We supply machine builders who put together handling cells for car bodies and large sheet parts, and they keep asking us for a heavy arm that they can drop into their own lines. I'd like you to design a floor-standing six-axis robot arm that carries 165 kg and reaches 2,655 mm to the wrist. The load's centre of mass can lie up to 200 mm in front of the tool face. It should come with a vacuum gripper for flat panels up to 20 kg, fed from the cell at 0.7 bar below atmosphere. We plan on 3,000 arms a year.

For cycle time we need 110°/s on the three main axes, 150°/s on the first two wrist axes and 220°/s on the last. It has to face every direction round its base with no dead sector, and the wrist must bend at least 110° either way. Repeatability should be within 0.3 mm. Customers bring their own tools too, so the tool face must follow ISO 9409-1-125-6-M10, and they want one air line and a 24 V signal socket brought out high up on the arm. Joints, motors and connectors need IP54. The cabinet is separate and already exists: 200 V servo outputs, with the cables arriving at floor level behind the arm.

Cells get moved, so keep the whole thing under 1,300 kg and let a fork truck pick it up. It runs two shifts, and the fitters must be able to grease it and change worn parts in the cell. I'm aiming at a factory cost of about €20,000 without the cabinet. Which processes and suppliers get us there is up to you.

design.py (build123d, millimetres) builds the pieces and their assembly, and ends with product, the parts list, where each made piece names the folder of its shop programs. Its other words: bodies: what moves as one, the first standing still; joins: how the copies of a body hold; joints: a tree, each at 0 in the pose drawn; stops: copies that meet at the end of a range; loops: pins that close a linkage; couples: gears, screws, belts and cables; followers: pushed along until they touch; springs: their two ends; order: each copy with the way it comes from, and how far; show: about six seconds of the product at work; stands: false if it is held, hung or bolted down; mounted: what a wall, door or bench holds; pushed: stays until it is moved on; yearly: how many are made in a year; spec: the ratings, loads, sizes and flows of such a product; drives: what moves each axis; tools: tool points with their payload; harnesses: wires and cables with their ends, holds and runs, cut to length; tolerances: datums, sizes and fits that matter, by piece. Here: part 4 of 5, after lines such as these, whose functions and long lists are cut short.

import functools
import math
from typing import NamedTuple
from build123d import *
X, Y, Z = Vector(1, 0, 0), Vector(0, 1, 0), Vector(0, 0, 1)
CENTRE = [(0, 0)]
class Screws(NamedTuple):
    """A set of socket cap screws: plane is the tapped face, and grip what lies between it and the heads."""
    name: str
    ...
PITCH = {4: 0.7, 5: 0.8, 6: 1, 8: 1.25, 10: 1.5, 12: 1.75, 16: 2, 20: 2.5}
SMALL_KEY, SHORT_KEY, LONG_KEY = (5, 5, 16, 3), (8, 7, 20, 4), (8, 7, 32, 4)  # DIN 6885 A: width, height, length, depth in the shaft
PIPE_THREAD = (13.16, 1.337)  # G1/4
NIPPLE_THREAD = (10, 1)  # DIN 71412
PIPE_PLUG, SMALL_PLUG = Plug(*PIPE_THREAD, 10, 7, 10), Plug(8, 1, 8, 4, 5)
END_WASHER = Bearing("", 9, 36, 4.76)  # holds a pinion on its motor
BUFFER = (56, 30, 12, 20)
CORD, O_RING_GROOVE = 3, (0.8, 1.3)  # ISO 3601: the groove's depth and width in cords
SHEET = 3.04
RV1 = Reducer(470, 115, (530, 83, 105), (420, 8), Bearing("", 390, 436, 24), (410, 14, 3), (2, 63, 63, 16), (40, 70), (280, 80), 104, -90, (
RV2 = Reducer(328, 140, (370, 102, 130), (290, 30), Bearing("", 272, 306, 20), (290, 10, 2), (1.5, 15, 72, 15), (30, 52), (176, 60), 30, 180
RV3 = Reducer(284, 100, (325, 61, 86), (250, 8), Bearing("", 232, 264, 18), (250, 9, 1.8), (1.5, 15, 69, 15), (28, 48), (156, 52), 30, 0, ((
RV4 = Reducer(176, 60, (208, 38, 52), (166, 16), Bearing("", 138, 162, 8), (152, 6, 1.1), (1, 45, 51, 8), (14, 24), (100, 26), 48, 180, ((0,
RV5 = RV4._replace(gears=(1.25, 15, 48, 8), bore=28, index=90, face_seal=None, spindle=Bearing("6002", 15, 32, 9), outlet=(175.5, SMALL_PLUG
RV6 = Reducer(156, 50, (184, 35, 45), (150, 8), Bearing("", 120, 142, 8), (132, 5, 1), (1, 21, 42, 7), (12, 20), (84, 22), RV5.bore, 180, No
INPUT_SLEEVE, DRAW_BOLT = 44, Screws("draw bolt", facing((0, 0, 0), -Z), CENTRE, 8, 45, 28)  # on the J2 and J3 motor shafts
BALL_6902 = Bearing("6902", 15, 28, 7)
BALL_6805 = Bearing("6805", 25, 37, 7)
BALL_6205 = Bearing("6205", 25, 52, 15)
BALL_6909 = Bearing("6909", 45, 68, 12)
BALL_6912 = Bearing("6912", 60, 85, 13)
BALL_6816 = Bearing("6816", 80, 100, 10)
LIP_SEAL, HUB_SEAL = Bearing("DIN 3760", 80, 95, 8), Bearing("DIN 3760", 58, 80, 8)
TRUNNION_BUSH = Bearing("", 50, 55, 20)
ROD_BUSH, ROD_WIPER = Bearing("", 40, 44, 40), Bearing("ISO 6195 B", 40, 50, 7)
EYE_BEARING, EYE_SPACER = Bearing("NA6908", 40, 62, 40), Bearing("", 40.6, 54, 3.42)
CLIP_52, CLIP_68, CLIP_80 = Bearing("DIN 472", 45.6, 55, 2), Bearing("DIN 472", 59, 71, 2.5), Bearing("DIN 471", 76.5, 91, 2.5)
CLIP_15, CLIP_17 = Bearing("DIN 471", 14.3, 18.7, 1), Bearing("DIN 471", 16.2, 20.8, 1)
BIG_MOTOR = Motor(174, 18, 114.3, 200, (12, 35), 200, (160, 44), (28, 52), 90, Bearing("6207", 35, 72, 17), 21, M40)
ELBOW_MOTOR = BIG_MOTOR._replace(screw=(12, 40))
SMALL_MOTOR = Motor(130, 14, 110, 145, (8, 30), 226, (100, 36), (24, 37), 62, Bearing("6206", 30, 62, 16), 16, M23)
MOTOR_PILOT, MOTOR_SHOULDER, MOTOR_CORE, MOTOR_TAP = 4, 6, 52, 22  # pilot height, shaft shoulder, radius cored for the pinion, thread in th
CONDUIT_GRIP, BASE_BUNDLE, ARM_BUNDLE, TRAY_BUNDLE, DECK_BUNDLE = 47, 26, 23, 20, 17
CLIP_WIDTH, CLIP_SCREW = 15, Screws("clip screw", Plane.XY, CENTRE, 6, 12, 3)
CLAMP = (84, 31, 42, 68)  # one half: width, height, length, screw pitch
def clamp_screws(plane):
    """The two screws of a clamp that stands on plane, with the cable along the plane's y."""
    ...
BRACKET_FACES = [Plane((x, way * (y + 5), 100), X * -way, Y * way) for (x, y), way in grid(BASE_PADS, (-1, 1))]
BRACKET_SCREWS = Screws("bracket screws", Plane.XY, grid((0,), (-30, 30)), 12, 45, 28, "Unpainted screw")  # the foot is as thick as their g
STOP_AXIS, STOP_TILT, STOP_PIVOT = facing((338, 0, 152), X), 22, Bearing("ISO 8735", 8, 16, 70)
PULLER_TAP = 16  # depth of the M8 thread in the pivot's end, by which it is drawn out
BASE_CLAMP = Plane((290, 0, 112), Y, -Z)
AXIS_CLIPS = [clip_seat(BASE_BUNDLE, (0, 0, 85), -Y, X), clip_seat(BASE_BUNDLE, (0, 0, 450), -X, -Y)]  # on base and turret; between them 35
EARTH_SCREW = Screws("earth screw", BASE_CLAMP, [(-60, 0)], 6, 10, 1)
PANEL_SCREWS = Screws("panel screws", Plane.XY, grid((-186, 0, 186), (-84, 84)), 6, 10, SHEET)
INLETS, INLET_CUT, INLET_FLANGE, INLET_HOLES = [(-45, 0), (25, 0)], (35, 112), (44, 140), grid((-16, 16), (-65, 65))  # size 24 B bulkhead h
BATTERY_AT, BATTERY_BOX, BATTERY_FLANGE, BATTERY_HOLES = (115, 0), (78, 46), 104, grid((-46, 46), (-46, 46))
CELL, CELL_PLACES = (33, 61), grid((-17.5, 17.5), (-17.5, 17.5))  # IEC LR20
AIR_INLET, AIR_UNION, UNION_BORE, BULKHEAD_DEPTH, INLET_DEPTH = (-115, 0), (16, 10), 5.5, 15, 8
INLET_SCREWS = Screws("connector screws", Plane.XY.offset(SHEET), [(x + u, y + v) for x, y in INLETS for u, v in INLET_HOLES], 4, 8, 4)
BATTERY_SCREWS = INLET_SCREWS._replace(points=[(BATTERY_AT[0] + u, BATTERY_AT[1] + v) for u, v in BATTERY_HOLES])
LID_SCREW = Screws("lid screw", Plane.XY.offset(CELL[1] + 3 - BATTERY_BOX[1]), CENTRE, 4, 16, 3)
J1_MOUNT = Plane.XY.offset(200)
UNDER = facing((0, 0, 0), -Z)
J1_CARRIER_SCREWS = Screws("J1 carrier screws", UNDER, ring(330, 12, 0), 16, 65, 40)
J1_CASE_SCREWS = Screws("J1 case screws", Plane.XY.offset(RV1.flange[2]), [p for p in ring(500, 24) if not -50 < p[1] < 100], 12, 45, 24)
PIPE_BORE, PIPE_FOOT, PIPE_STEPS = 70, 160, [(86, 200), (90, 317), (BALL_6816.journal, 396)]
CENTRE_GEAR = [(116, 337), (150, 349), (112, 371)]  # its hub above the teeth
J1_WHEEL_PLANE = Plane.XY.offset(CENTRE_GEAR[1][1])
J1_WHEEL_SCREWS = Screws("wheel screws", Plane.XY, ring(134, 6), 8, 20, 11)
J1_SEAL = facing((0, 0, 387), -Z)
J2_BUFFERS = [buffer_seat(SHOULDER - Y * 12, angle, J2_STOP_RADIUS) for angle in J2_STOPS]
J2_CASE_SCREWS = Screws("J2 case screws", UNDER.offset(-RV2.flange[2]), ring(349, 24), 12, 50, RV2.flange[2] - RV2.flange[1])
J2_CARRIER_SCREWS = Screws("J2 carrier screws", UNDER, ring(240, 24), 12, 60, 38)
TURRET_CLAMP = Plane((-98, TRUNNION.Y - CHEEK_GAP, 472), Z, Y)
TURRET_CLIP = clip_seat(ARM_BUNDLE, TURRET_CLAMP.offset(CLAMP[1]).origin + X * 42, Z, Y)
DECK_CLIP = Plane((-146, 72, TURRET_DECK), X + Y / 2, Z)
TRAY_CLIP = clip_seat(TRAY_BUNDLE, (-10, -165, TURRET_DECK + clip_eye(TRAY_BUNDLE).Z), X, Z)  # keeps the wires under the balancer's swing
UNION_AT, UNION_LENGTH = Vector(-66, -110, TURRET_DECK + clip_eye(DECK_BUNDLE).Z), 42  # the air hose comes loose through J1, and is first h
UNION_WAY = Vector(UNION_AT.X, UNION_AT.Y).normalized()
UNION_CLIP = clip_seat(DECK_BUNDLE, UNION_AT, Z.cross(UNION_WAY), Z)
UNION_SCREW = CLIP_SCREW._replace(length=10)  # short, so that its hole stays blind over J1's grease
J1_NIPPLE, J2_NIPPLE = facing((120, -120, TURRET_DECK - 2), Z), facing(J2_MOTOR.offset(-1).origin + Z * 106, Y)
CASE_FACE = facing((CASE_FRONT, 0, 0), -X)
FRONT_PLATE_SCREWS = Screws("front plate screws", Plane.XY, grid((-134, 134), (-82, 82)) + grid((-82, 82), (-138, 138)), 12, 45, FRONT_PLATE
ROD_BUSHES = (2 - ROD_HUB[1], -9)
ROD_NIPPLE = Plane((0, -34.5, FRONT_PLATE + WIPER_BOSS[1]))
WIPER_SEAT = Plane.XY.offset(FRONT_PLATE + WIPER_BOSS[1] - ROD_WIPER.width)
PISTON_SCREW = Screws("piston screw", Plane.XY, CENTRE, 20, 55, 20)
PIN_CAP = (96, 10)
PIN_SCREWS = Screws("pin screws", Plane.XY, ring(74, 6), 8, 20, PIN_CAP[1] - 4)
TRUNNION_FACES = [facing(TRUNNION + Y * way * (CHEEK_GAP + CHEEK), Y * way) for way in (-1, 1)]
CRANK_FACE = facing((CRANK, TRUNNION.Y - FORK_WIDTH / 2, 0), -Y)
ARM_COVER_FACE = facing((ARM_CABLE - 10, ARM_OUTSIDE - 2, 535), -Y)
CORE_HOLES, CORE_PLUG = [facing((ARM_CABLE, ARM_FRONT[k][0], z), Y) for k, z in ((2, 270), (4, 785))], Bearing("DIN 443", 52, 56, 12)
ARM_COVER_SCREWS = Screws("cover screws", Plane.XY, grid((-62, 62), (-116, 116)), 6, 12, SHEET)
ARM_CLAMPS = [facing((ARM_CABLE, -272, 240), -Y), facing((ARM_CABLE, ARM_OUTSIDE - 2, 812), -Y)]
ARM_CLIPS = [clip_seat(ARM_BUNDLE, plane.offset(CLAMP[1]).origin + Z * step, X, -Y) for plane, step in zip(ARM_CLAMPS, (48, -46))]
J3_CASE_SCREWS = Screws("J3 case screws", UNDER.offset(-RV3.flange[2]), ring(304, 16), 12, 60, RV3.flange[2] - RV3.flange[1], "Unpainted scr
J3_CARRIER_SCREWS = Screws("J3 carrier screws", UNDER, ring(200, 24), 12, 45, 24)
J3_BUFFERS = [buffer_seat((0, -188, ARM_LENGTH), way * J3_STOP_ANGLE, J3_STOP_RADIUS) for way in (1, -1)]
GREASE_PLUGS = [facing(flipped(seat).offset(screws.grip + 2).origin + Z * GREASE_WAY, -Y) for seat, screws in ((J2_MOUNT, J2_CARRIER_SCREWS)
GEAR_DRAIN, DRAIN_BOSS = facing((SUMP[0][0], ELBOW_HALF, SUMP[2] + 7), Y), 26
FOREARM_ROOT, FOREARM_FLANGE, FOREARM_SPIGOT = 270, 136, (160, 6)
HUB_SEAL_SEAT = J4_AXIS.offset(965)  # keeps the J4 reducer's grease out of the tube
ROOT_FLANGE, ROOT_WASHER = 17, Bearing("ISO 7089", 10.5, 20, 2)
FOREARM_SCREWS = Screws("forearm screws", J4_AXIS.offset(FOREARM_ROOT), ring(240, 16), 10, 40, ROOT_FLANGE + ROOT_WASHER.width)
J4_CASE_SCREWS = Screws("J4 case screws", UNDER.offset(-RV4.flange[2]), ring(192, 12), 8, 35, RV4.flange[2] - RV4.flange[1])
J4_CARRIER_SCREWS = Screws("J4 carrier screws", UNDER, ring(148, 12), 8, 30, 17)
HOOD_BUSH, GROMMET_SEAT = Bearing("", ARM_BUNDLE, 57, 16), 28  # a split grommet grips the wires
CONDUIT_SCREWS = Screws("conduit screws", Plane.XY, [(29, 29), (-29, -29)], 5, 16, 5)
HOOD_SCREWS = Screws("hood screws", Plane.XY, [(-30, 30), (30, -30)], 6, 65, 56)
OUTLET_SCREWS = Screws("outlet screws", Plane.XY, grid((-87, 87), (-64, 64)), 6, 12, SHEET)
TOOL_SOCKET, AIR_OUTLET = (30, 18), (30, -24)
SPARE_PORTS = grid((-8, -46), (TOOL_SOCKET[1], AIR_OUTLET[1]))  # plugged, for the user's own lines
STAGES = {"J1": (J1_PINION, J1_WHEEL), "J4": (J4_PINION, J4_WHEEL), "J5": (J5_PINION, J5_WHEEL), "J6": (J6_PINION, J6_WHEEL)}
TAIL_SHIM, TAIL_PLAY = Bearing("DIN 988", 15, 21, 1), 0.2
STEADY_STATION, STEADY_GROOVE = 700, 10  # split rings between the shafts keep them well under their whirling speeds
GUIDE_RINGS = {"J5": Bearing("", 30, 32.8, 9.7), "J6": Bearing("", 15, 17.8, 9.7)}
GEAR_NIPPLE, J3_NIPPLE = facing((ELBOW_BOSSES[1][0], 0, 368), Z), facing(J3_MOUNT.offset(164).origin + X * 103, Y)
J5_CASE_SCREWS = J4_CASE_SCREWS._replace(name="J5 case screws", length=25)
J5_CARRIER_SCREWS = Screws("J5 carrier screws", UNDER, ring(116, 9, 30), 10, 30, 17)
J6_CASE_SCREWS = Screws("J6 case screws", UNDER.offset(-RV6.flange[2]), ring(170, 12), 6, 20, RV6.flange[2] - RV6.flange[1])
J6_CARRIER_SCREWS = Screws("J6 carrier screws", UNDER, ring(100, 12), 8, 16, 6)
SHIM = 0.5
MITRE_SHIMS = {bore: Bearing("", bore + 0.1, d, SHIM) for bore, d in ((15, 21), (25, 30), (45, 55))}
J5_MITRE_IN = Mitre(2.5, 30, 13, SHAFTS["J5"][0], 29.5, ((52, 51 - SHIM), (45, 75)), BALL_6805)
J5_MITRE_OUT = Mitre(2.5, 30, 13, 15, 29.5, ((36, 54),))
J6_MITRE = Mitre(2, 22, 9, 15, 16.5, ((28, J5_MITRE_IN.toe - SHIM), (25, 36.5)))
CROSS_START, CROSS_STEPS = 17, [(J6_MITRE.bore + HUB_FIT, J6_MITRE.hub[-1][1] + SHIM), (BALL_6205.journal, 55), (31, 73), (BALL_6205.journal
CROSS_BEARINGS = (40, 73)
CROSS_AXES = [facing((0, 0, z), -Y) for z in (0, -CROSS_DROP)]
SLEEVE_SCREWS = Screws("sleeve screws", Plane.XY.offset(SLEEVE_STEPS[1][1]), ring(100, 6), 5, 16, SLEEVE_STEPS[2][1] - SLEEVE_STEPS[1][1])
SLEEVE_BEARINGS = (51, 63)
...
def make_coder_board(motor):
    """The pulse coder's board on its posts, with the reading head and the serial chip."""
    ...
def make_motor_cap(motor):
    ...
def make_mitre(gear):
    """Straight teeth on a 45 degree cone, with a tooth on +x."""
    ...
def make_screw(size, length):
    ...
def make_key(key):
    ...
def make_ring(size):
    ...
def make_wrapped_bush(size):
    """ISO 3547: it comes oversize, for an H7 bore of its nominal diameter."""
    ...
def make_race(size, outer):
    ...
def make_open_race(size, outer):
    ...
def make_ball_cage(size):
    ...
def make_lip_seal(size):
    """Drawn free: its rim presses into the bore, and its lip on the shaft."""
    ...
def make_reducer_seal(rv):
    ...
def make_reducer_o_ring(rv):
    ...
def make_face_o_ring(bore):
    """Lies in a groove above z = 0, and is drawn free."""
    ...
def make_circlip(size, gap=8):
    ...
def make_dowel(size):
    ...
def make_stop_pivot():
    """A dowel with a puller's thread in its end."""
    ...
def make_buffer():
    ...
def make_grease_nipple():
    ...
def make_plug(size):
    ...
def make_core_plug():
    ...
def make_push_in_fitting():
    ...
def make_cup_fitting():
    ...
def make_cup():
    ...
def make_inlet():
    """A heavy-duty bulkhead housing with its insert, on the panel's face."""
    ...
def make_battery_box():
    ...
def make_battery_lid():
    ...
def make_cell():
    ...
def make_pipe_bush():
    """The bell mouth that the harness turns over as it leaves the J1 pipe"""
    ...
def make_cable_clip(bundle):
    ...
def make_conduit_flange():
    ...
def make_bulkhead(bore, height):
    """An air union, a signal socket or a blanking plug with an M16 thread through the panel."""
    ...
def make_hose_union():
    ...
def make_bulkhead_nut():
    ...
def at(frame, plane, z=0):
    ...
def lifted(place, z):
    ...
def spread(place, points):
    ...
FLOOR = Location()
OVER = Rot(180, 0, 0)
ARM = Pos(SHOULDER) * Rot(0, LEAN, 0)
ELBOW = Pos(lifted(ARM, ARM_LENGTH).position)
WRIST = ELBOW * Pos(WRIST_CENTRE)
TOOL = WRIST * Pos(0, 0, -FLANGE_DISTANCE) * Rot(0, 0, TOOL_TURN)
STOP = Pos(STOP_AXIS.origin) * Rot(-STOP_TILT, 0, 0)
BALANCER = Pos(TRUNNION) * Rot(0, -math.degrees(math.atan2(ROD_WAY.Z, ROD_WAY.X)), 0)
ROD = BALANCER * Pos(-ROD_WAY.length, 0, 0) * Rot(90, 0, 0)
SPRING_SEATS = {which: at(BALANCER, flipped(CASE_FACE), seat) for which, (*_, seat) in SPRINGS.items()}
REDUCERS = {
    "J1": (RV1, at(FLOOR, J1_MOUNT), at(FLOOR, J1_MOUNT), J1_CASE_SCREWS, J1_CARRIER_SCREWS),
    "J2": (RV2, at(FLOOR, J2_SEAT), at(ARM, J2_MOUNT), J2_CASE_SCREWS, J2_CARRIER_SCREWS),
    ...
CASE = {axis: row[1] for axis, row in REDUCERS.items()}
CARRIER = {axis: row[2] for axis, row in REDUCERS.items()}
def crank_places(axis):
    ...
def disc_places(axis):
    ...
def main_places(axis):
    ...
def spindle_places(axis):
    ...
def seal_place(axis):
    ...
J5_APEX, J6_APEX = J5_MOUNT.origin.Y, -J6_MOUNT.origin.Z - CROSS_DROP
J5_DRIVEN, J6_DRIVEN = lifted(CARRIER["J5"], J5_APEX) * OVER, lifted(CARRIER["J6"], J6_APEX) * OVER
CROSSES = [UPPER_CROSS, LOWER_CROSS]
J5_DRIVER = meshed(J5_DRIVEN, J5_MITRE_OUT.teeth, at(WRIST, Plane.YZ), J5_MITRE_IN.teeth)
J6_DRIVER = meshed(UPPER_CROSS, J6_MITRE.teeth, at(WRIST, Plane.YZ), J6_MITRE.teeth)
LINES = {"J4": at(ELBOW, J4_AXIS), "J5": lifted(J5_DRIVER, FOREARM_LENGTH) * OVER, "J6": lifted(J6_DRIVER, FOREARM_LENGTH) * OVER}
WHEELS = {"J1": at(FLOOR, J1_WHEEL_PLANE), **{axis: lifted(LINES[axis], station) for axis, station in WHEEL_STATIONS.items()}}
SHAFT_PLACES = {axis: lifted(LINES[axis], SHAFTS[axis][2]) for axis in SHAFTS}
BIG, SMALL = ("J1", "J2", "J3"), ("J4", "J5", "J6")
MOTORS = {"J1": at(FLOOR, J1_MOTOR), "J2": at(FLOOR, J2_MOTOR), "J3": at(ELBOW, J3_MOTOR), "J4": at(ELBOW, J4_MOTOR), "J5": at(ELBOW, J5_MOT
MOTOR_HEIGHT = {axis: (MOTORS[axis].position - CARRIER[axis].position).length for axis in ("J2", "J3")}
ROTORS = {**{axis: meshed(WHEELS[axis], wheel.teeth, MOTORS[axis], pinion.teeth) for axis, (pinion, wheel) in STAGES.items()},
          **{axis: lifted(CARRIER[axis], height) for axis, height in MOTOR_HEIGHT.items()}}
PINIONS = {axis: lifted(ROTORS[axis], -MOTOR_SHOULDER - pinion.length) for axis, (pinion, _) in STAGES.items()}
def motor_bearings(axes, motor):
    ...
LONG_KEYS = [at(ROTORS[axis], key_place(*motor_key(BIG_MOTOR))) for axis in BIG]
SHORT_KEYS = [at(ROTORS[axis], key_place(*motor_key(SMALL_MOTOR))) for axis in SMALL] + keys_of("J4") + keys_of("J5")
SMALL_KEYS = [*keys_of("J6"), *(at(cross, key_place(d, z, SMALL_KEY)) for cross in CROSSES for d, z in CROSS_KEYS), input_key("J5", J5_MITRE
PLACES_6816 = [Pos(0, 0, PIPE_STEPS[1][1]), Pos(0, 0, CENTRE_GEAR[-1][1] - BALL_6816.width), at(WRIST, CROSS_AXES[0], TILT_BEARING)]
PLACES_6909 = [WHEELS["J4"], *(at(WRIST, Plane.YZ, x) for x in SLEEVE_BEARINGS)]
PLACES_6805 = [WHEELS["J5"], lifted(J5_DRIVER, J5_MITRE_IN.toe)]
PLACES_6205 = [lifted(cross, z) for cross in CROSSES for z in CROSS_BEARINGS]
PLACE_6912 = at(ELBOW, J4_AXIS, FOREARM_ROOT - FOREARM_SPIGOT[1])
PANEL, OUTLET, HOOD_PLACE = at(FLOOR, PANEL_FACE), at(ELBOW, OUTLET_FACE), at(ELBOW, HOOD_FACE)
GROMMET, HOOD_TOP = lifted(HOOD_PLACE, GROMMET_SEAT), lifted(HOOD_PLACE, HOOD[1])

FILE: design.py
# Every P-clip: the body that carries it, its place and its bundle
CLIPS = {"Axis clip-1": ("base", at(FLOOR, AXIS_CLIPS[0]), BASE_BUNDLE), "Axis clip-2": ("turret", at(FLOOR, AXIS_CLIPS[1]), BASE_BUNDLE),
         "Cable clip-1": ("turret", at(FLOOR, DECK_CLIP), DECK_BUNDLE), "Arm clip-1": ("turret", at(FLOOR, TURRET_CLIP), ARM_BUNDLE),
         "Arm clip-2": ("lower arm", at(ARM, ARM_CLIPS[0]), ARM_BUNDLE), "Arm clip-3": ("lower arm", at(ARM, ARM_CLIPS[1]), ARM_BUNDLE),
         "Tray clip-1": ("turret", at(FLOOR, TRAY_CLIP), TRAY_BUNDLE), "Cable clip-2": ("turret", at(FLOOR, UNION_CLIP), DECK_BUNDLE)}
BATTERY = PANEL * Pos(*BATTERY_AT, SHEET)
BULKHEADS = [PANEL * Pos(*AIR_INLET), *spread(OUTLET, [AIR_OUTLET, TOOL_SOCKET, *SPARE_PORTS])]
CLAMPS = {"base": at(FLOOR, BASE_CLAMP), "turret": at(FLOOR, TURRET_CLAMP), "lower": at(ARM, ARM_CLAMPS[0]), "upper": at(ARM, ARM_CLAMPS[1])}
COVER_INLET = at(WRIST, WRIST_COVER_FACE, WRIST_COVER_SCREWS.grip) * Pos(*COVER_PORT)

NIPPLES = [at(FLOOR, J1_NIPPLE), at(FLOOR, J2_NIPPLE), at(ELBOW, GEAR_NIPPLE), COVER_INLET, at(ELBOW, J3_NIPPLE), at(WRIST, J5_NIPPLE), at(WRIST, J6_NIPPLE),
           *(at(FLOOR, plane, PIN_CAP[1]) for plane in TRUNNION_FACES), at(ARM, CRANK_FACE, PIN_CAP[1]), at(at(BALANCER, CASE_FACE), ROD_NIPPLE)]
DRAINS = [at(CASE["J1"], grease_outlet(RV1)), at(ELBOW, GEAR_DRAIN), at(ELBOW, J4_INLET), at(WRIST, CROSS_DRAIN)]
WRIST_DRAINS = [at(CASE[axis], grease_outlet(REDUCERS[axis][0])) for axis in SMALL]


def halves(*names):
    return [place for name in names for place in (CLAMPS[name], lifted(CLAMPS[name], 2 * CLAMP[1]) * OVER)]


def end_screw(length):
    return Screws("pinion screw", UNDER, CENTRE, 8, length, END_WASHER.width)


# Every set of screws: the body that carries it, the frame that it is given in, and the set
FASTENINGS = {
    "J1 carrier": ("base", CARRIER["J1"], J1_CARRIER_SCREWS),
    "J1 case": ("turret", CASE["J1"], J1_CASE_SCREWS),
    "J1 wheel": ("J1 input", WHEELS["J1"], J1_WHEEL_SCREWS),
    "J2 case": ("turret", CASE["J2"], J2_CASE_SCREWS),
    "J2 carrier": ("lower arm", CARRIER["J2"], J2_CARRIER_SCREWS),
    "J3 carrier": ("lower arm", CARRIER["J3"], J3_CARRIER_SCREWS),
    "J3 case": ("forearm", CASE["J3"], J3_CASE_SCREWS),
    "forearm": ("forearm", ELBOW, FOREARM_SCREWS),
    "J4 case": ("forearm", CASE["J4"], J4_CASE_SCREWS),
    "J4 carrier": ("wrist", CARRIER["J4"], J4_CARRIER_SCREWS),
    "sleeve": ("wrist", at(WRIST, Plane.YZ), SLEEVE_SCREWS),
    "J5 case": ("wrist", CASE["J5"], J5_CASE_SCREWS),
    "J5 carrier": ("hand", CARRIER["J5"], J5_CARRIER_SCREWS),
    "side arm": ("hand", WRIST, SIDE_ARM_SCREWS),
    "wrist cover": ("hand", at(WRIST, WRIST_COVER_FACE), WRIST_COVER_SCREWS),
    "J6 case": ("hand", CASE["J6"], J6_CASE_SCREWS),
    "J6 carrier": ("flange", CARRIER["J6"], J6_CARRIER_SCREWS),
    "tool": ("flange", TOOL, TOOL_SCREWS),
    "beam": ("flange", TOOL, BEAM_SCREWS),
    **{f"{axis} motor": ("turret" if axis in ("J1", "J2") else "forearm", MOTORS[axis], motor.screws) for axis, motor in zip(MOTORS, [BIG_MOTOR] * 2 + [ELBOW_MOTOR] + [SMALL_MOTOR] * 3)},
    **{f"{axis} pinion": (f"{axis} rotor", PINIONS[axis], end_screw(length)) for axis, length in (("J1", 20), ("J4", 70), ("J5", 45), ("J6", 25))},
    **{f"{axis} pinion": (f"{axis} rotor", lifted(ROTORS[axis], -BIG_MOTOR.shaft[1]), DRAW_BOLT) for axis in MOTOR_HEIGHT},
    "front plate": ("balancer", at(BALANCER, CASE_FACE), FRONT_PLATE_SCREWS),
    "piston": ("balancer rod", at(ROD, ROD_END), PISTON_SCREW),
    "near pin": ("turret", at(FLOOR, TRUNNION_FACES[0]), PIN_SCREWS),
    "far pin": ("turret", at(FLOOR, TRUNNION_FACES[1]), PIN_SCREWS),
    "crank pin": ("lower arm", at(ARM, CRANK_FACE), PIN_SCREWS),
    "earth": ("base", FLOOR, EARTH_SCREW),
    "panel": ("base", PANEL, PANEL_SCREWS),
    **{f"lifting bracket {k}": ("base", at(FLOOR, plane), BRACKET_SCREWS) for k, plane in enumerate(BRACKET_FACES, 1)},
    "inlets": ("base", PANEL, INLET_SCREWS),
    "battery": ("base", PANEL, BATTERY_SCREWS),
    "battery lid": ("base", BATTERY, LID_SCREW),
    "arm cover": ("lower arm", at(ARM, ARM_COVER_FACE), ARM_COVER_SCREWS),
    **{copy: (body, place, UNION_SCREW if copy == "Cable clip-2" else CLIP_SCREW) for copy, (body, place, _) in CLIPS.items()},
    "conduit": ("forearm", HOOD_TOP, CONDUIT_SCREWS),
    "hood": ("forearm", HOOD_PLACE, HOOD_SCREWS),
    "outlet": ("forearm", OUTLET, OUTLET_SCREWS),
    **{f"{name} clamp": (body, CLAMPS[name], clamp_screws(Plane.XY)) for name, body in zip(CLAMPS, ("base", "turret", "lower arm", "lower arm"))},
}


def screws(size, length, kind="Screw"):
    """Every copy of one screw."""
    return [place * make_screw(size, length) for _, frame, s in FASTENINGS.values() if (s.size, s.length, s.kind) == (size, length, kind) for place in spread(at(frame, s.heads), s.points)]


def copies(places, piece):
    return [place * piece for place in places]


def clips(bundle):
    return copies([place for _, place, size in CLIPS.values() if size == bundle], make_cable_clip(bundle))


if __name__ == "__main__":
    big, small = [MOTORS[axis] for axis in BIG], [MOTORS[axis] for axis in SMALL]
    cups = spread(lifted(TOOL, BEAM_BOTTOM), CUPS)
    assembly = Compound(children=[
        FLOOR * make_base(),  # Base-1
        FLOOR * make_cable_pipe(),  # Cable pipe-1
        Pos(0, 0, PIPE_STEPS[-1][1]) * make_pipe_bush(),  # Pipe bush-1
        STOP * make_stop_pin(),  # Stop pin-1
        at(FLOOR, STOP_AXIS, -STOP_PIVOT.width / 2) * make_stop_pivot(),  # Stop pivot-1
        *copies([at(FLOOR, plane) for plane in BRACKET_FACES[:2]], make_front_lifting_bracket()),  # Front lifting bracket
        *copies([at(FLOOR, plane) for plane in BRACKET_FACES[2:]], make_rear_lifting_bracket()),  # Rear lifting bracket
        FLOOR * make_turret(),  # Turret-1
        ARM * make_lower_arm(),  # Lower arm-1
        ELBOW * make_elbow_housing(),  # Elbow housing-1
        ELBOW * make_forearm(),  # Forearm-1
        WRIST * make_wrist_body(),  # Wrist body-1
        WRIST * make_tilt_housing(),  # Tilt housing-1
        WRIST * make_side_arm(),  # Side arm-1
        TOOL * make_tool_flange(),  # Tool flange-1
        TOOL * make_gripper_hub(),  # Gripper hub-1
        TOOL * make_gripper_beam(),  # Gripper beam-1

        BALANCER * make_balancer_case(),  # Balancer case-1
        at(BALANCER, CASE_FACE) * make_front_plate(),  # Front plate-1
        ROD * make_balancer_rod(),  # Balancer rod-1
        at(ROD, ROD_END) * make_piston(),  # Piston-1
        SPRING_SEATS["outer"] * make_outer_spring(),  # Outer spring-1
        SPRING_SEATS["middle"] * make_middle_spring(),  # Middle spring-1
        SPRING_SEATS["inner"] * make_inner_spring(),  # Inner spring-1
        *copies([at(FLOOR, plane) for plane in TRUNNION_FACES], make_trunnion_pin()),  # Trunnion pin
        at(ARM, CRANK_FACE) * make_crank_pin(),  # Crank pin-1
        *copies([at(BALANCER, seat) for seat in BUSH_SEATS], make_wrapped_bush(TRUNNION_BUSH)),  # Trunnion bush
        *copies([at(BALANCER, CASE_FACE, z) for z in ROD_BUSHES], make_wrapped_bush(ROD_BUSH)),  # Rod bush
        at(BALANCER, CASE_FACE) * WIPER_SEAT.location * make_lip_seal(ROD_WIPER),  # Rod wiper-1
        lifted(ROD, -EYE_BEARING.width / 2) * make_race(EYE_BEARING, True),  # Bearing NA6908 outer-1
        lifted(ROD, -EYE_BEARING.width / 2) * make_race(EYE_BEARING, False),  # Bearing NA6908 inner-1
        *copies([lifted(place, EYE_BEARING.width / 2) for place in (ROD, ROD * OVER)], make_eye_spacer()),  # Eye spacer

        WHEELS["J1"] * make_j1_wheel(),  # J1 wheel-1
        WHEELS["J4"] * make_j4_wheel(),  # J4 wheel-1
        WHEELS["J5"] * make_j5_wheel(),  # J5 wheel-1
        WHEELS["J6"] * make_j6_wheel(),  # J6 wheel-1
        PINIONS["J1"] * make_j1_pinion(),  # J1 pinion-1
        PINIONS["J4"] * make_j4_pinion(),  # J4 pinion-1
        PINIONS["J5"] * make_j5_pinion(),  # J5 pinion-1
        PINIONS["J6"] * make_j6_pinion(),  # J6 pinion-1
        SHAFT_PLACES["J4"] * make_j4_shaft(),  # J4 shaft-1
        SHAFT_PLACES["J5"] * make_j5_shaft(),  # J5 shaft-1
        SHAFT_PLACES["J6"] * make_j6_shaft(),  # J6 shaft-1
        at(WRIST, Plane.YZ) * make_bevel_sleeve(),  # Bevel sleeve-1
        *copies(CROSSES, make_cross_shaft()),  # Cross shaft
        *copies([lifted(cross, CROSS_STEPS[-1][1]) * OVER for cross in CROSSES], make_cross_gear()),  # Cross gear
        J5_DRIVER * make_mitre(J5_MITRE_IN),  # J5 driving mitre gear-1
        J5_DRIVEN * make_mitre(J5_MITRE_OUT),  # J5 driven mitre gear-1
        *copies([J6_DRIVER, *CROSSES, J6_DRIVEN], make_mitre(J6_MITRE)),  # J6 mitre gear
        *copies([lifted(place, gear.hub[-1][1]) for place, gear in zip([*CROSSES, J6_DRIVEN, J5_DRIVEN], [J6_MITRE] * 3 + [J5_MITRE_OUT])], make_ring(MITRE_SHIMS[15])),  # Shim 15
        lifted(J6_DRIVER, J6_MITRE.hub[0][1]) * make_ring(MITRE_SHIMS[25]),  # Shim 25-1
        lifted(J5_DRIVER, J5_MITRE_IN.hub[0][1]) * make_ring(MITRE_SHIMS[45]),  # Shim 45-1

        CASE["J1"] * make_reducer_case(RV1, J1_CASE_SCREWS),  # J1 reducer case-1
        CARRIER["J1"] * make_reducer_carrier(RV1, J1_CARRIER_SCREWS),  # J1 reducer carrier-1
        CARRIER["J1"] * make_centre_gear(),  # J1 reducer input-1
        *copies(crank_places("J1"), make_reducer_crank(RV1)),  # J1 reducer crank
        *copies(disc_places("J1"), make_reducer_disc(RV1)),  # J1 reducer disc
        *copies(main_places("J1"), make_ring(RV1.main)),  # J1 reducer main bearing
        seal_place("J1") * make_reducer_seal(RV1),  # J1 reducer seal-1
        CASE["J1"] * make_reducer_o_ring(RV1),  # J1 reducer O-ring-1

        CASE["J2"] * make_reducer_case(RV2, J2_CASE_SCREWS),  # J2 reducer case-1
        CARRIER["J2"] * make_reducer_carrier(RV2, J2_CARRIER_SCREWS),  # J2 reducer carrier-1
        CARRIER["J2"] * make_input_gear(RV2, MOTOR_HEIGHT["J2"]),  # J2 reducer input-1
        *copies(crank_places("J2"), make_reducer_crank(RV2)),  # J2 reducer crank
        *copies(disc_places("J2"), make_reducer_disc(RV2)),  # J2 reducer disc
        *copies(main_places("J2"), make_ring(RV2.main)),  # J2 reducer main bearing
        seal_place("J2") * make_reducer_seal(RV2),  # J2 reducer seal-1
        CASE["J2"] * make_reducer_o_ring(RV2),  # J2 reducer O-ring-1

        CASE["J3"] * make_reducer_case(RV3, J3_CASE_SCREWS),  # J3 reducer case-1
        CARRIER["J3"] * make_reducer_carrier(RV3, J3_CARRIER_SCREWS),  # J3 reducer carrier-1
        CARRIER["J3"] * make_input_gear(RV3, MOTOR_HEIGHT["J3"]),  # J3 reducer input-1
        *copies(crank_places("J3"), make_reducer_crank(RV3)),  # J3 reducer crank
        *copies(disc_places("J3"), make_reducer_disc(RV3)),  # J3 reducer disc
        *copies(main_places("J3"), make_ring(RV3.main)),  # J3 reducer main bearing
        seal_place("J3") * make_reducer_seal(RV3),  # J3 reducer seal-1
        CASE["J3"] * make_reducer_o_ring(RV3),  # J3 reducer O-ring-1

        CASE["J4"] * make_reducer_case(RV4, J4_CASE_SCREWS),  # J4 reducer case-1
        CARRIER["J4"] * make_reducer_carrier(RV4, J4_CARRIER_SCREWS),  # J4 reducer carrier-1
        CARRIER["J4"] * make_hollow_input(),  # J4 reducer input-1
        *copies(crank_places("J4"), make_reducer_crank(RV4)),  # J4 reducer crank
        *copies(disc_places("J4"), make_reducer_disc(RV4)),  # J4 reducer disc
        *copies(main_places("J4"), make_ring(RV4.main)),  # J4 reducer main bearing
        *copies(spindle_places("J4"), make_ring(RV4.spindle)),  # J4 reducer input bearing
        seal_place("J4") * make_reducer_seal(RV4),  # J4 reducer seal-1
        CASE["J4"] * make_reducer_o_ring(RV4),  # J4 reducer O-ring-1

        CASE["J5"] * make_reducer_case(RV5, J5_CASE_SCREWS),  # J5 reducer case-1
        CARRIER["J5"] * make_reducer_carrier(RV5, J5_CARRIER_SCREWS),  # J5 reducer carrier-1
        CARRIER["J5"] * make_input_shaft(RV5, J5_MITRE_OUT, J5_APEX),  # J5 reducer input-1
        *copies(crank_places("J5"), make_reducer_crank(RV5)),  # J5 reducer crank
        *copies(disc_places("J5"), make_reducer_disc(RV5)),  # J5 reducer disc
        *copies(main_places("J5"), make_ring(RV5.main)),  # J5 reducer main bearing
        *copies(spindle_places("J5"), make_ring(RV5.spindle)),  # J5 reducer input bearing
        seal_place("J5") * make_reducer_seal(RV5),  # J5 reducer seal-1
        CASE["J5"] * make_reducer_o_ring(RV5),  # J5 reducer O-ring-1

        CASE["J6"] * make_reducer_case(RV6, J6_CASE_SCREWS),  # J6 reducer case-1
        CARRIER["J6"] * make_reducer_carrier(RV6, J6_CARRIER_SCREWS),  # J6 reducer carrier-1
        CARRIER["J6"] * make_input_shaft(RV6, J6_MITRE, J6_APEX),  # J6 reducer input-1
        *copies(crank_places("J6"), make_reducer_crank(RV6)),  # J6 reducer crank
        *copies(disc_places("J6"), make_reducer_disc(RV6)),  # J6 reducer disc
        *copies(main_places("J6"), make_ring(RV6.main)),  # J6 reducer main bearing
        *copies(spindle_places("J6"), make_ring(RV6.spindle)),  # J6 reducer input bearing
        seal_place("J6") * make_reducer_seal(RV6),  # J6 reducer seal-1
        CASE["J6"] * make_reducer_o_ring(RV6),  # J6 reducer O-ring-1

        *copies(big, make_motor_frame(BIG_MOTOR)),  # Large motor frame
        *copies(big, make_motor_stator(BIG_MOTOR)),  # Large motor stator
        *copies([ROTORS[axis] for axis in BIG], make_motor_rotor(BIG_MOTOR)),  # Large motor rotor
        *copies(motor_bearings(BIG, BIG_MOTOR), make_ring(BIG_MOTOR.journal)),  # Large motor bearing
        *copies(big, make_motor_brake(BIG_MOTOR)),  # Large motor brake
        *copies(big, make_coder_board(BIG_MOTOR)),  # Large motor encoder board
        *copies(big, make_motor_cap(BIG_MOTOR)),  # Large motor cap
        *copies(big, make_face_o_ring(BIG_MOTOR.pilot)),  # Large motor O-ring
        *copies(small, make_motor_frame(SMALL_MOTOR)),  # Wrist motor frame
        *copies(small, make_motor_stator(SMALL_MOTOR)),  # Wrist motor stator
        *copies([ROTORS[axis] for axis in SMALL], make_motor_rotor(SMALL_MOTOR)),  # Wrist motor rotor
        *copies(motor_bearings(SMALL, SMALL_MOTOR), make_ring(SMALL_MOTOR.journal)),  # Wrist motor bearing
        *copies(small, make_motor_brake(SMALL_MOTOR)),  # Wrist motor brake
        *copies(small, make_coder_board(SMALL_MOTOR)),  # Wrist motor encoder board
        *copies(small, make_motor_cap(SMALL_MOTOR)),  # Wrist motor cap
        *copies(small, make_face_o_ring(SMALL_MOTOR.pilot)),  # Wrist motor O-ring
        at(ELBOW, FOREARM_BACK) * make_face_o_ring(FOREARM_SPIGOT[0]),  # Forearm O-ring-1
        CARRIER["J1"] * Pos(*RV1.face_seal[0]) * make_face_o_ring(RV1.face_seal[1]),  # J1 reducer face O-ring-1
        CARRIER["J2"] * Pos(*RV2.face_seal[0]) * make_face_o_ring(RV2.face_seal[1]),  # J2 reducer face O-ring-1
        CARRIER["J3"] * Pos(*RV3.face_seal[0]) * make_face_o_ring(RV3.face_seal[1]),  # J3 reducer face O-ring-1
        CARRIER["J4"] * Pos(*RV4.face_seal[0]) * make_face_o_ring(RV4.face_seal[1]),  # J4 reducer face O-ring-1

        *copies(PLACES_6816, make_race(BALL_6816, True)),  # Bearing 6816 outer
        *copies(PLACES_6816, make_race(BALL_6816, False)),  # Bearing 6816 inner
        PLACE_6912 * make_race(BALL_6912, True),  # Bearing 6912 outer-1
        PLACE_6912 * make_race(BALL_6912, False),  # Bearing 6912 inner-1
        *copies(PLACES_6909, make_race(BALL_6909, True)),  # Bearing 6909 outer
        *copies(PLACES_6909, make_race(BALL_6909, False)),  # Bearing 6909 inner
        *copies(PLACES_6805, make_open_race(BALL_6805, True)),  # Bearing 6805 outer
        *copies(PLACES_6805, make_open_race(BALL_6805, False)),  # Bearing 6805 inner
        *copies(PLACES_6805, make_ball_cage(BALL_6805)),  # Bearing 6805 balls
        SHAFT_PLACES["J6"] * make_race(BALL_6902, True),  # Bearing 6902 outer-1
        SHAFT_PLACES["J6"] * make_race(BALL_6902, False),  # Bearing 6902 inner-1
        lifted(SHAFT_PLACES["J6"], BALL_6902.width) * make_ring(TAIL_SHIM),  # Tail shim-1
        *copies(PLACES_6205, make_race(BALL_6205, True)),  # Bearing 6205 outer
        *copies(PLACES_6205, make_race(BALL_6205, False)),  # Bearing 6205 inner
        *copies([at(FLOOR, J1_SEAL), at(WRIST, CROSS_AXES[0], SEAL_FLOOR)], make_lip_seal(LIP_SEAL)),  # Lip seal
        at(ELBOW, HUB_SEAL_SEAT) * make_lip_seal(HUB_SEAL),  # Hub seal-1
        *copies([Pos(0, 0, PIPE_GROOVE[1]), at(WRIST, TILT_CLIP)], make_circlip(CLIP_80)),  # Circlip 80
        at(WRIST, Plane.YZ, SLEEVE_BEARINGS[0] - CLIP_68.width) * make_circlip(CLIP_68),  # Circlip 68-1
        *copies([at(WRIST, axis, CROSS_BEARINGS[1] + BALL_6205.width) for axis in CROSS_AXES], make_circlip(CLIP_52)),  # Circlip 52
        *copies([lifted(cross, CROSS_CLIP) for cross in CROSSES], make_circlip(CLIP_17, 3)),  # Circlip 17
        *copies([lifted(place, gear.toe - CLIP_15.width) for place, gear in ((J5_DRIVEN, J5_MITRE_OUT), (J6_DRIVEN, J6_MITRE))], make_circlip(CLIP_15, 3)),  # Circlip 15
        lifted(LINES["J5"], STEADY_STATION) * make_circlip(GUIDE_RINGS["J5"], 2),  # J5 guide ring-1
        lifted(LINES["J6"], STEADY_STATION) * make_circlip(GUIDE_RINGS["J6"], 2),  # J6 guide ring-1
        *copies(LONG_KEYS, make_key(LONG_KEY)),  # Key 8x32
        *copies(SHORT_KEYS, make_key(SHORT_KEY)),  # Key 8x20
        *copies(SMALL_KEYS, make_key(SMALL_KEY)),  # Key 5x16
        *copies([place * OVER for place in PINIONS.values()], make_end_washer()),  # End washer
        *copies([at(FLOOR, plane) for plane in J2_BUFFERS], make_buffer()),  # J2 buffer
        *copies([at(ARM, plane) for plane in J3_BUFFERS], make_buffer()),  # J3 buffer
        *copies(NIPPLES, make_grease_nipple()),  # Grease nipple
        *copies([*(at(ARM, plane) for plane in GREASE_PLUGS), *spread(at(TOOL, GALLERY_ENDS[0].plane), GALLERY_ENDS[0].points), *DRAINS], make_plug(PIPE_PLUG)),  # Screw plug
        *copies(WRIST_DRAINS, make_plug(SMALL_PLUG)),  # Small screw plug
        *copies([at(ARM, plane, -1) for plane in CORE_HOLES], make_core_plug()),  # Core plug

        PANEL * make_connector_panel(),  # Connector panel-1
        OUTLET * make_outlet_panel(),  # Outlet panel-1
        at(ARM, ARM_COVER_FACE) * make_arm_cover(),  # Arm cover-1
        at(WRIST, WRIST_COVER_FACE) * make_wrist_gasket(),  # Wrist gasket-1
        at(WRIST, WRIST_COVER_FACE, GASKET_SET) * make_wrist_cover(),  # Wrist cover-1
        HOOD_PLACE * make_cable_hood(),  # Cable hood-1
        GROMMET * make_ring(HOOD_BUSH),  # Cable grommet-1
        HOOD_TOP * make_conduit_flange(),  # Conduit flange-1
        *clips(DECK_BUNDLE),  # Cable clip
        *clips(BASE_BUNDLE),  # Axis clip
        *clips(ARM_BUNDLE),  # Arm clip
        *clips(TRAY_BUNDLE),  # Tray clip
        at(FLOOR, Plane(UNION_AT, Z, UNION_WAY)) * make_hose_union(),  # Hose union-1
        *copies(halves("base"), make_base_clamp()),  # Base clamp
        *copies(halves("turret", "lower", "upper"), make_arm_clamp()),  # Arm clamp
        *copies(spread(lifted(PANEL, SHEET), INLETS), make_inlet()),  # Base connector
        BATTERY * make_battery_box(),  # Battery box-1

        BATTERY * make_battery_lid(),  # Battery lid-1
        *copies(spread(lifted(BATTERY, 3 - BATTERY_BOX[1]), CELL_PLACES), make_cell()),  # D cell
        *copies([lifted(place, SHEET) for place in BULKHEADS[:2]], make_bulkhead(AIR_UNION[1], 20)),  # Air union
        lifted(BULKHEADS[2], SHEET) * make_bulkhead(12, 12),  # Tool socket-1
        *copies([lifted(place, SHEET) for place in BULKHEADS[3:]], make_bulkhead(6, 6)),  # Blanking plug
        *copies(BULKHEADS, make_bulkhead_nut()),  # Panel nut

        TOOL * Pos(*DOWEL_AT, -DOWEL[1] / 2) * make_dowel(DOWEL),  # Dowel-1
        *copies(spread(at(WRIST, LUG_DOWELS.plane, -LUG_DOWELS.depth), LUG_DOWELS.points), make_dowel(LUG_DOWEL)),  # Side arm dowel
        *copies(cups, make_cup_fitting()),  # Cup fitting
        *copies(cups, make_cup()),  # Suction cup
        *copies(spread(at(TOOL, GALLERY_ENDS[1].plane), GALLERY_ENDS[1].points), make_push_in_fitting()),  # Vacuum fitting

        *copies(spread(at(ELBOW, FOREARM_SCREWS.plane, ROOT_FLANGE), FOREARM_SCREWS.points), make_ring(ROOT_WASHER)),  # Washer M10
        *screws(4, 8),  # Screw M4x8
        *screws(4, 16),  # Screw M4x16
        *screws(5, 16),  # Screw M5x16
        *screws(6, 10),  # Screw M6x10
        *screws(6, 12),  # Screw M6x12
        *screws(6, 20),  # Screw M6x20
        *screws(6, 65),  # Screw M6x65
        *screws(6, 70),  # Screw M6x70
        *screws(8, 16),  # Screw M8x16
        *screws(8, 20),  # Screw M8x20
        *screws(8, 25),  # Screw M8x25
        *screws(8, 30),  # Screw M8x30
        *screws(8, 35),  # Screw M8x35
        *screws(8, 45),  # Screw M8x45
        *screws(8, 70),  # Screw M8x70
        *screws(8, 110),  # Screw M8x110
        *screws(10, 25),  # Screw M10x25
        *screws(10, 30),  # Screw M10x30
        *screws(10, 35),  # Screw M10x35
        *screws(10, 40),  # Screw M10x40
        *screws(12, 35),  # Screw M12x35
        *screws(12, 40),  # Screw M12x40
        *screws(12, 45, BRACKET_SCREWS.kind),  # Unpainted screw M12x45
        *screws(12, 45),  # Screw M12x45
        *screws(12, 50),  # Screw M12x50
        *screws(12, 60, J3_CASE_SCREWS.kind),  # Unpainted screw M12x60
        *screws(12, 60),  # Screw M12x60
        *screws(16, 65),  # Screw M16x65
        *screws(20, 55),  # Screw M20x55
    ])


# ================================================================ the product

YELLOW, GREY, BLACK = "#dcd810 paint", "#4c4c4e paint", "#161616 paint"
PAINTED_SCREWS = [f"Screw M{size}" for size in ("5x16", "6x12", "6x65", "6x70", "10x30", "10x35", "10x40", "12x45", "12x50", "12x60")]


def some(piece, *numbers):
    return [f"{piece}-{n}" for n in numbers]


def screw_names():
    """The copies in each set of screws."""
    used, names = {}, {}
    for key, (_, _, s) in FASTENINGS.items():
        first = used.get(s.piece, 0)
        used[s.piece] = first + len(s.points)
        names[key] = some(s.piece, *range(first + 1, used[s.piece] + 1))
    return names


SCREWS = screw_names()
ROOT_WASHERS = some("Washer M10", *range(1, len(FOREARM_SCREWS.points) + 1))


def made(material, finish, *names):
    return {name: {"folder": name.lower().replace(" ", "_"), "material": material, "finish": finish} for name in names}


def bought(name, material, finish, grams, **more):
    return {"bought": name, "material": material, "finish": finish, "grams": grams, **more}


def thread(male, d, pitch, start, end, point=(0, 0)):
    return {"male": male, "d": d, "pitch": pitch, "from": [*point, start], "to": [*point, end]}


def threads_for(s, depth=None):
    """The tapped holes that a bought unit has for a set of screws."""
    return [{"male": False, "d": s.size, "pitch": PITCH[s.size], "from": s.plane.from_local_coords(p), "to": s.plane.from_local_coords((*p, -(depth or s.tapped.depth)))} for p in s.points]


def reducer_pieces(axis, kind, kg, input_grams):
    rv, _, _, case_screws, carrier_screws = REDUCERS[axis]
    name = f"{kind} cycloidal reducer, ratio {rv.ratio:.4g}"
    shares = {"case": 0.25, "carrier": 0.39, "disc": 0.08, "crank": 0.025, "main bearing": 0.03, "seal": 0.002, "O-ring": 0.0002, "input": input_grams / kg / 1000}
    finishes = {"case": "blackened steel", "carrier": "blackened steel", "seal": "black rubber", "O-ring": "black rubber"}
    pieces = {f"{axis} reducer {part}": bought(name, "rubber" if part in ("seal", "O-ring") else "alloy steel", finishes.get(part, "ground steel"), round(1000 * kg * share)) for part, share in shares.items()}
    pieces[f"{axis} reducer carrier"]["threads"] = threads_for(carrier_screws)
    if rv.face_seal:
        pieces[f"{axis} reducer face O-ring"] = bought(name, "rubber", "black rubber", math.ceil(rv.face_seal[1] / 36))
    if rv.spindle:
        pieces[f"{axis} reducer input bearing"] = bought(name, "bearing steel", "ground steel", 32)
    if axis == "J1":
        pieces["J1 reducer case"].update(threads=threads_for(case_screws, rv.flange[2] - rv.flange[1]), finish=GREY)
        pieces["J1 reducer input"]["threads"] = threads_for(J1_WHEEL_SCREWS.on(J1_WHEEL_PLANE.offset(-J1_MOUNT.origin.Z)), CENTRE_GEAR[1][1] - CENTRE_GEAR[0][1])
    if rv.outlet:
        port, plug = grease_outlet(rv), rv.outlet[1]
        pieces[f"{axis} reducer case"].setdefault("threads", []).append({"male": False, "d": plug.d, "pitch": plug.pitch, "from": port.origin, "to": port.offset(-plug.length - 2 * plug.pitch).origin})
    return pieces


def motor_pieces(kind, name, motor, kg):
    parts = {"frame": ("aluminium", BLACK, 0.17), "stator": ("electrical steel and copper", "copper", 0.43), "rotor": ("steel", "ground steel", 0.24), "bearing": ("bearing steel", "ground steel", 0.012),
             "brake": ("steel", "zinc steel", 0.124), "encoder board": ("FR4", "green plastic", 0.002), "cap": ("PBT-GF30", "#d01818 plastic", 0.01), "O-ring": ("rubber", "black rubber", 0.0002)}
    pieces = {f"{kind} {part}": bought(name, material, finish, round(1000 * kg * share)) for part, (material, finish, share) in parts.items()}
    pieces[f"{kind} rotor"]["threads"] = [thread(False, 8, PITCH[8], -motor.shaft[1], MOTOR_TAP - motor.shaft[1])]
    return pieces


def bearing_pieces(size, name, grams=None, shares=(("outer", 0.65), ("inner", 0.35))):
    return {f"Bearing {size.name} {part}": bought(name, "bearing steel", "ground steel", round(grams * share)) if grams else {"bought": name} for part, share in shares}


PIECES = {
    **made("cast iron", GREY, "Base"),
    **made("ductile iron", YELLOW, "Turret", "Lower arm", "Balancer case", "Front plate", "Wrist body", "Tilt housing", "Side arm"),
    **made("ductile iron", "cast iron", "Piston"),
    # Elbow housing and forearm are treated to T6 (165 MPa at yield); J3's 7840 N m give the housing 52 MPa, and 68 at the surface of its worst blend
    **made("aluminium A356", YELLOW, "Elbow housing", "Forearm", "Cable hood"),
    **made("case-hardening steel 16MnCr5", "steel", *(f"{axis} {gear}" for axis in STAGES for gear in ("wheel", "pinion")), "Cross gear"),
    **made("steel C45", "steel", "J4 shaft", "J5 shaft", "J6 shaft", "Bevel sleeve"),
    **made("steel C45", "blackened steel", "Cable pipe"),
    **made("alloy steel 42CrMo4", "ground steel", "Cross shaft", "Balancer rod"),
    **made("alloy steel 42CrMo4", "blackened steel", "Trunnion pin", "Crank pin", "Tool flange"),
    **made("spring steel", "blackened steel", "Outer spring", "Middle spring", "Inner spring"),  # shot-peened and pressed solid once, so that they bear the 800 MPa of full forward lean
    **made("structural steel S355", "blackened steel", "End washer", "Eye spacer"),
    **made("rubber NBR", "black rubber", "Wrist gasket"),
    **made("mild steel S235", GREY, "Connector panel"),
    **made("mild steel S235", YELLOW, "Outlet panel", "Arm cover"),
    **made("aluminium 5052-H32", YELLOW, "Wrist cover"),
    **made("aluminium 6063-T6", YELLOW, "Arm clamp", "Base clamp"),
    **made("aluminium 6063-T6", GREY, "Gripper beam"),
    **made("aluminium 6061-T6", GREY, "Gripper hub"),
    **made("structural steel S355", "blackened steel", "Stop pin"),
    **made("structural steel S355", GREY, "Front lifting bracket", "Rear lifting bracket"),
    **reducer_pieces("J1", "RV-500C class hollow", 135, 2170), **reducer_pieces("J2", "RV-450E class", 70, 490), **reducer_pieces("J3", "RV-500N class", 57, 490),
    **reducer_pieces("J4", "RV-100N class hollow", 12, 600), **reducer_pieces("J5", "RV-100N class", 12, 150), **reducer_pieces("J6", "RV-60N class", 8, 130),
    **motor_pieces("Large motor", "AC servo motor 200 V 5.5 kW, 30 N m, 3600 rpm, with 90 V brake and absolute encoder", BIG_MOTOR, 25),
    **motor_pieces("Wrist motor", "AC servo motor 200 V 2.5 kW, 12 N m, 3600 rpm, with 90 V brake and absolute encoder", SMALL_MOTOR, 13),
    "J5 driving mitre gear": bought("hardened mitre gear, module 2.5, 30 teeth, bore 30 with keyway", "alloy steel", "ground steel", 480),
    "J5 driven mitre gear": bought("hardened mitre gear, module 2.5, 30 teeth, bore 15 with keyway", "alloy steel", "ground steel", 400),
    "J6 mitre gear": bought("hardened mitre gear, module 2, 22 teeth, bore 15 with keyway", "alloy steel", "ground steel", 100),
    **bearing_pieces(BALL_6816, "thin section bearing 80 x 100 x 10, radial, 12.7 kN", 152),
    **bearing_pieces(BALL_6912, "deep groove ball bearing 6912-2RS C3, 60 x 85 x 13", 190),
    **bearing_pieces(BALL_6909, "deep groove ball bearing 6909 C4, 45 x 68 x 12", 130),
    **bearing_pieces(EYE_BEARING, "needle roller bearing NA6908 UU, 40 x 62 x 40, sealed both sides, grease hole in the inner ring", 430),
    **bearing_pieces(BALL_6805, "open ball bearing 25 x 37 x 7, clearance C4", 22, (("outer", 0.45), ("inner", 0.35), ("balls", 0.2))),
    **bearing_pieces(BALL_6205, "BEARING 6205"), **bearing_pieces(BALL_6902, "BEARING 6902"),
    "Trunnion bush": bought("wrapped composite bush 50 x 55 x 20, with grease pockets", "steel, bronze and POM", "bronze", 62),
    "Rod bush": bought("wrapped composite bush 40 x 44 x 40, with grease pockets", "steel, bronze and POM", "bronze", 80),
    "Rod wiper": bought("press-in rod wiper 40 x 50 x 7, ISO 6195 B, nbr", "rubber", "black rubber", 9),
    "Lip seal": bought("rotary shaft seal 80 x 95 x 8, type A, nbr", "rubber", "black rubber", 38),
    "Hub seal": bought("rotary shaft seal 58 x 80 x 8, type A, nbr", "rubber", "black rubber", 40),
    "Forearm O-ring": bought(f"O-ring {FOREARM_SPIGOT[0]} x {CORD}, nbr", "rubber", "black rubber", 5),
    **{f"{axis} guide ring": bought(f"split PTFE guide ring {size.bore} x {size.d:.0f} x {size.width}", "PTFE", "brown plastic", round(size.bore / 8), flexible=True) for axis, size in GUIDE_RINGS.items()},
    "Circlip 80": bought("shaft circlip DIN 471 80 x 2.5, groove 76.5 x 2.65", "spring steel", "blackened steel", 36, flexible=True),
    "Circlip 68": bought("bore circlip DIN 472 68 x 2.5, groove 71 x 2.65", "spring steel", "blackened steel", 22, flexible=True),
    "Circlip 52": bought("bore circlip DIN 472 52 x 2, groove 55 x 2.15", "spring steel", "blackened steel", 9, flexible=True),
    "Circlip 17": bought("shaft circlip DIN 471 17 x 1, groove 16.2 x 1.1", "spring steel", "blackened steel", 1, flexible=True),
    "Circlip 15": bought("shaft circlip DIN 471 15 x 1, groove 14.3 x 1.1", "spring steel", "blackened steel", 0.7, flexible=True),
    "Tail shim": bought(f"shim ring DIN 988 {TAIL_SHIM.bore} x {TAIL_SHIM.d} x {TAIL_SHIM.width}", "spring steel", "steel", 1.3),
    **{f"Shim {bore}": bought(f"precision shim ring {bore} x {size.d} x {SHIM}, from a set of 0.2 to 0.8", "spring steel", "steel", round((size.d ** 2 - bore ** 2) * 0.003, 1)) for bore, size in MITRE_SHIMS.items()},
    **{f"Key {w}x{length}": bought(f"parallel key DIN6885 A {w} x {h} x {length}, steel C45", "steel C45", "steel", round(w * h * length * 0.0073)) for w, h, length, _ in (SMALL_KEY, SHORT_KEY, LONG_KEY)},
    **{name: bought("polyurethane stop buffer {} x {} M{}, one stud, 95 Shore A".format(*BUFFER), "TPU", "black rubber", 150, threads=[thread(True, BUFFER[2], PITCH[BUFFER[2]], 0, -BUFFER[3])])
       for name in ("J2 buffer", "J3 buffer")},
    "Grease nipple": bought("grease nipple M10x1, DIN 71412 A, straight", "zinc steel", "zinc steel", 6, threads=[thread(True, *NIPPLE_THREAD, 0, -5.5)]),
    **{name: bought(f"taper screw plug DIN906 {size}, steel, hexagon socket {plug.key}", "mild steel S235", "blackened steel", grams, threads=[thread(True, plug.d, plug.pitch, 0, -plug.length)])
       for name, size, plug, grams in (("Screw plug", "R1/4", PIPE_PLUG, 8), ("Small screw plug", "M8x1", SMALL_PLUG, 2.5))},
    "Core plug": bought(f"cup core plug DIN 443, {CORE_PLUG.d}", "mild steel S235", YELLOW, 62),
    "Cable grommet": bought(f"split rubber cable grommet {HOOD_BUSH.bore} x {HOOD_BUSH.d} x {HOOD_BUSH.width}", "rubber NBR", "grey rubber", 12),
    **{name: bought(f"rubber-lined P-clip DIN 3016, {bundle} x {CLIP_WIDTH}", "zinc steel and rubber", "zinc steel", round(0.75 * bundle))
       for name, bundle in (("Cable clip", DECK_BUNDLE), ("Axis clip", BASE_BUNDLE), ("Arm clip", ARM_BUNDLE), ("Tray clip", TRAY_BUNDLE))},
    "Hose union": bought("push-in straight union, 10 mm tube, 10 bar", "brass", "nickel", 36),
    "Conduit flange": bought("split flange fitting for corrugated conduit, nominal width 36", "PA6", "grey plastic", 30),
    "Pipe bush": bought(f"push-in bell-mouth conduit bush for a {PIPE_BORE} bore", "PA6", "black plastic", 24),
    "Base connector": bought("heavy-duty bulkhead connector size 24 B with six crimp modules, 250 V", "aluminium", "#8a8d90 paint", 360),
    "Battery box": bought("panel battery case for 4 D cells, 6 V, with 0.5 A resettable fuse", "ABS", "black plastic", 170, threads=threads_for(LID_SCREW)),
    "Battery lid": bought("panel battery case for 4 D cells, 6 V, with 0.5 A resettable fuse", "ABS", "black plastic", 30),
    "D cell": bought("alkaline cell LR20 (D) 1.5 V", "steel", "nickel", 140),
    "Air union": bought("push-in bulkhead union M16, 10 mm tube, 10 bar", "brass", "nickel", 38, threads=[thread(True, AIR_UNION[0], 1.5, 0, -BULKHEAD_DEPTH)]),
    "Tool socket": bought("end-effector socket, M12 with 12 contacts in an M16 body, 30 V, 1.5 A", "brass", "nickel", 22, threads=[thread(True, AIR_UNION[0], 1.5, 0, -BULKHEAD_DEPTH)]),
    "Blanking plug": bought("blanking plug M16 x 1.5", "brass", "nickel", 36, threads=[thread(True, AIR_UNION[0], 1.5, 0, -BULKHEAD_DEPTH)]),
    "Panel nut": bought("panel nut M16 x 1.5", "brass", "nickel", 3, threads=[thread(False, AIR_UNION[0], 1.5, 0, -3)]),
    "Dowel": {"bought": "ISO2338 10x20"},
    "Side arm dowel": bought("hardened dowel pin 12 m6 x 40, steel, ISO 8734", "alloy steel", "ground steel", 35),
    "Stop pivot": bought("hardened dowel pin 16 m6 x 70 with internal thread M8, steel, ISO 8735", "alloy steel", "ground steel", 104,
                         threads=[thread(False, STOP_PIVOT.bore, PITCH[8], STOP_PIVOT.width, STOP_PIVOT.width - PULLER_TAP)]),
    "Cup fitting": bought("vacuum pad 52 with one bellows, on a G1/4 nipple, 66 N", "brass", "nickel", 23, threads=[thread(True, *PIPE_THREAD, 0, 9.5)]),
    "Suction cup": bought("vacuum pad 52 with one bellows, on a G1/4 nipple, 66 N", "silicone", "dark grey rubber", 14),
    "Vacuum fitting": bought("one-touch vacuum connector, G1/4 to 10 mm tube", "brass", "nickel", 28, threads=[thread(True, *PIPE_THREAD, 0, -7)]),
    "Washer M10": {"bought": "ISO7089 M10", "finish": YELLOW},
    # In the aluminium castings the screws go two diameters deep and are drawn up to 16, 26 and 38 kN (M8, M10, M12): under 50 MPa in the threads, 120 under the washers
    # The screws are class 12.9, torqued, and go in with thread locker
    **{s.piece: {"bought": f"ISO4762 M{s.size}x{s.length}", "finish": YELLOW if s.piece in PAINTED_SCREWS else "blackened steel"} for _, _, s in FASTENINGS.values()},
}


def motor_copy(axis, part):
    return f"Large motor {part}-{BIG.index(axis) + 1}" if axis in BIG else f"Wrist motor {part}-{SMALL.index(axis) + 1}"


def motor_fixed(axis):
    kind, k = ("Large", BIG.index(axis)) if axis in BIG else ("Wrist", SMALL.index(axis))
    return [motor_copy(axis, part) for part in ("frame", "stator", "brake", "encoder board", "cap", "O-ring")] + some(f"{kind} motor bearing", 2 * k + 1, 2 * k + 2)


def case_parts(axis):
    return [f"{axis} reducer case-1", f"{axis} reducer seal-1", f"{axis} reducer O-ring-1", *some(f"{axis} reducer main bearing", 1, 2)]


def carrier_parts(axis):
    rv = REDUCERS[axis][0]
    return [f"{axis} reducer carrier-1"] + [f"{axis} reducer face O-ring-1"] * bool(rv.face_seal) + some(f"{axis} reducer input bearing", 1, 2) * bool(rv.spindle)


def outer(size, *numbers):
    return some(f"Bearing {size} outer", *numbers)


def inner(size, *numbers):
    return some(f"Bearing {size} inner", *numbers)


BODIES = {
    "base": ["Base-1", *some("Front lifting bracket", 1, 2), *some("Rear lifting bracket", 1, 2)],
    "stop pin": ["Stop pin-1"],
    "turret": ["Turret-1", *case_parts("J1"), *case_parts("J2"), *motor_fixed("J1"), *motor_fixed("J2"), "Lip seal-1", *some("Trunnion pin", 1, 2),
               *some("J2 buffer", 1, 2), *some("Grease nipple", 1, 2, 8, 9), *some("Arm clamp", 1, 2), "Screw plug-5", "Hose union-1"],
    "lower arm": ["Lower arm-1", *carrier_parts("J2"), *carrier_parts("J3"), "Crank pin-1", *inner("NA6908", 1), *some("Eye spacer", 1, 2),
                  "Arm cover-1", *some("J3 buffer", 1, 2), "Grease nipple-10", *some("Screw plug", 1, 2), *some("Core plug", 1, 2), *some("Arm clamp", 3, 4, 5, 6)],
    "forearm": ["Elbow housing-1", "Forearm-1", *case_parts("J3"), *case_parts("J4"), *(copy for axis in ("J3", *SMALL) for copy in motor_fixed(axis)), *outer(6912, 1), *outer(6902, 1),
                "Cable hood-1", "Cable grommet-1", "Conduit flange-1", "Outlet panel-1", "Air union-2", "Tool socket-1", *some("Blanking plug", 1, 2, 3, 4), *some("Panel nut", *range(2, 8)), *some("Grease nipple", 3, 5),
                "Forearm O-ring-1", "Hub seal-1", *some("Screw plug", 6, 7), "Small screw plug-1", *ROOT_WASHERS],
    "wrist": ["Wrist body-1", *carrier_parts("J4"), *case_parts("J5"), "Bevel sleeve-1", *outer(6909, 2, 3), "Circlip 68-1", *outer(6205, 1, 2), "Circlip 52-1",
              *inner(6816, 3), "Circlip 80-2", "Grease nipple-6", "Small screw plug-2"],
    "hand": ["Tilt housing-1", "Side arm-1", "Wrist cover-1", *carrier_parts("J5"), *case_parts("J6"), *outer(6205, 3, 4), "Circlip 52-2", *outer(6816, 3), "Lip seal-2",
             "Wrist gasket-1", *some("Side arm dowel", 1, 2), *some("Grease nipple", 4, 7), "Screw plug-8", "Small screw plug-3"],
    "flange": ["Tool flange-1", *carrier_parts("J6"), "Gripper hub-1", "Gripper beam-1", "Dowel-1", *some("Screw plug", 3, 4), *some("Vacuum fitting", 1, 2),
               *(f"{piece}-{k + 1}" for piece in ("Cup fitting", "Suction cup") for k in range(len(CUPS)))],
    "balancer": ["Balancer case-1", "Front plate-1", *some("Trunnion bush", 1, 2), *some("Rod bush", 1, 2), "Rod wiper-1", "Grease nipple-11",
                 "Outer spring-1", "Middle spring-1", "Inner spring-1"],  # the springs' back ends move with the piston
    "balancer rod": ["Balancer rod-1", "Piston-1", *outer("NA6908", 1)],
    "J1 input": ["J1 reducer input-1", "J1 wheel-1", *outer(6816, 1, 2)],
    "J1 rotor": [motor_copy("J1", "rotor"), "Key 8x32-1", "J1 pinion-1", "End washer-1"],
    "J2 rotor": [motor_copy("J2", "rotor"), "Key 8x32-2", "J2 reducer input-1"],
    "J3 rotor": [motor_copy("J3", "rotor"), "Key 8x32-3", "J3 reducer input-1"],
    **{f"{axis} rotor": [motor_copy(axis, "rotor"), f"Key 8x20-{k}", f"{axis} pinion-1", f"End washer-{k + 1}"] for k, axis in enumerate(SMALL, 1)},
    "J4 shaft": ["J4 shaft-1", "J4 wheel-1", "J4 reducer input-1", *some("Key 8x20", 4, 5), *inner(6912, 1), *outer(6909, 1)],
    "J5 shaft": ["J5 shaft-1", "J5 guide ring-1", "J5 wheel-1", "J5 driving mitre gear-1", "Shim 45-1", *some("Key 8x20", 6, 7), *inner(6909, 1, 2, 3), *outer(6805, 1, 2)],
    "J6 shaft": ["J6 shaft-1", "J6 guide ring-1", "J6 wheel-1", "J6 mitre gear-1", "Shim 25-1", *some("Key 5x16", 1, 2), *inner(6805, 1, 2), *inner(6902, 1), "Tail shim-1"],
    "J5 input": ["J5 reducer input-1", "J5 driven mitre gear-1", "Shim 15-4", "Key 5x16-7", "Circlip 15-1"],
    "upper cross shaft": ["Cross shaft-1", "Cross gear-1", "Circlip 17-1", "J6 mitre gear-2", "Shim 15-1", *some("Key 5x16", 3, 4), *inner(6205, 1, 2)],
    "lower cross shaft": ["Cross shaft-2", "Cross gear-2", "Circlip 17-2", "J6 mitre gear-3", "Shim 15-2", *some("Key 5x16", 5, 6), *inner(6205, 3, 4)],
    "J6 input": ["J6 reducer input-1", "J6 mitre gear-4", "Shim 15-3", "Key 5x16-8", "Circlip 15-2"],
    **{f"{axis} {part} {k}": [f"{axis} reducer {part}-{k}"] for axis in REDUCERS for part, count in (("crank", 3), ("disc", 2)) for k in range(1, count + 1)},
}
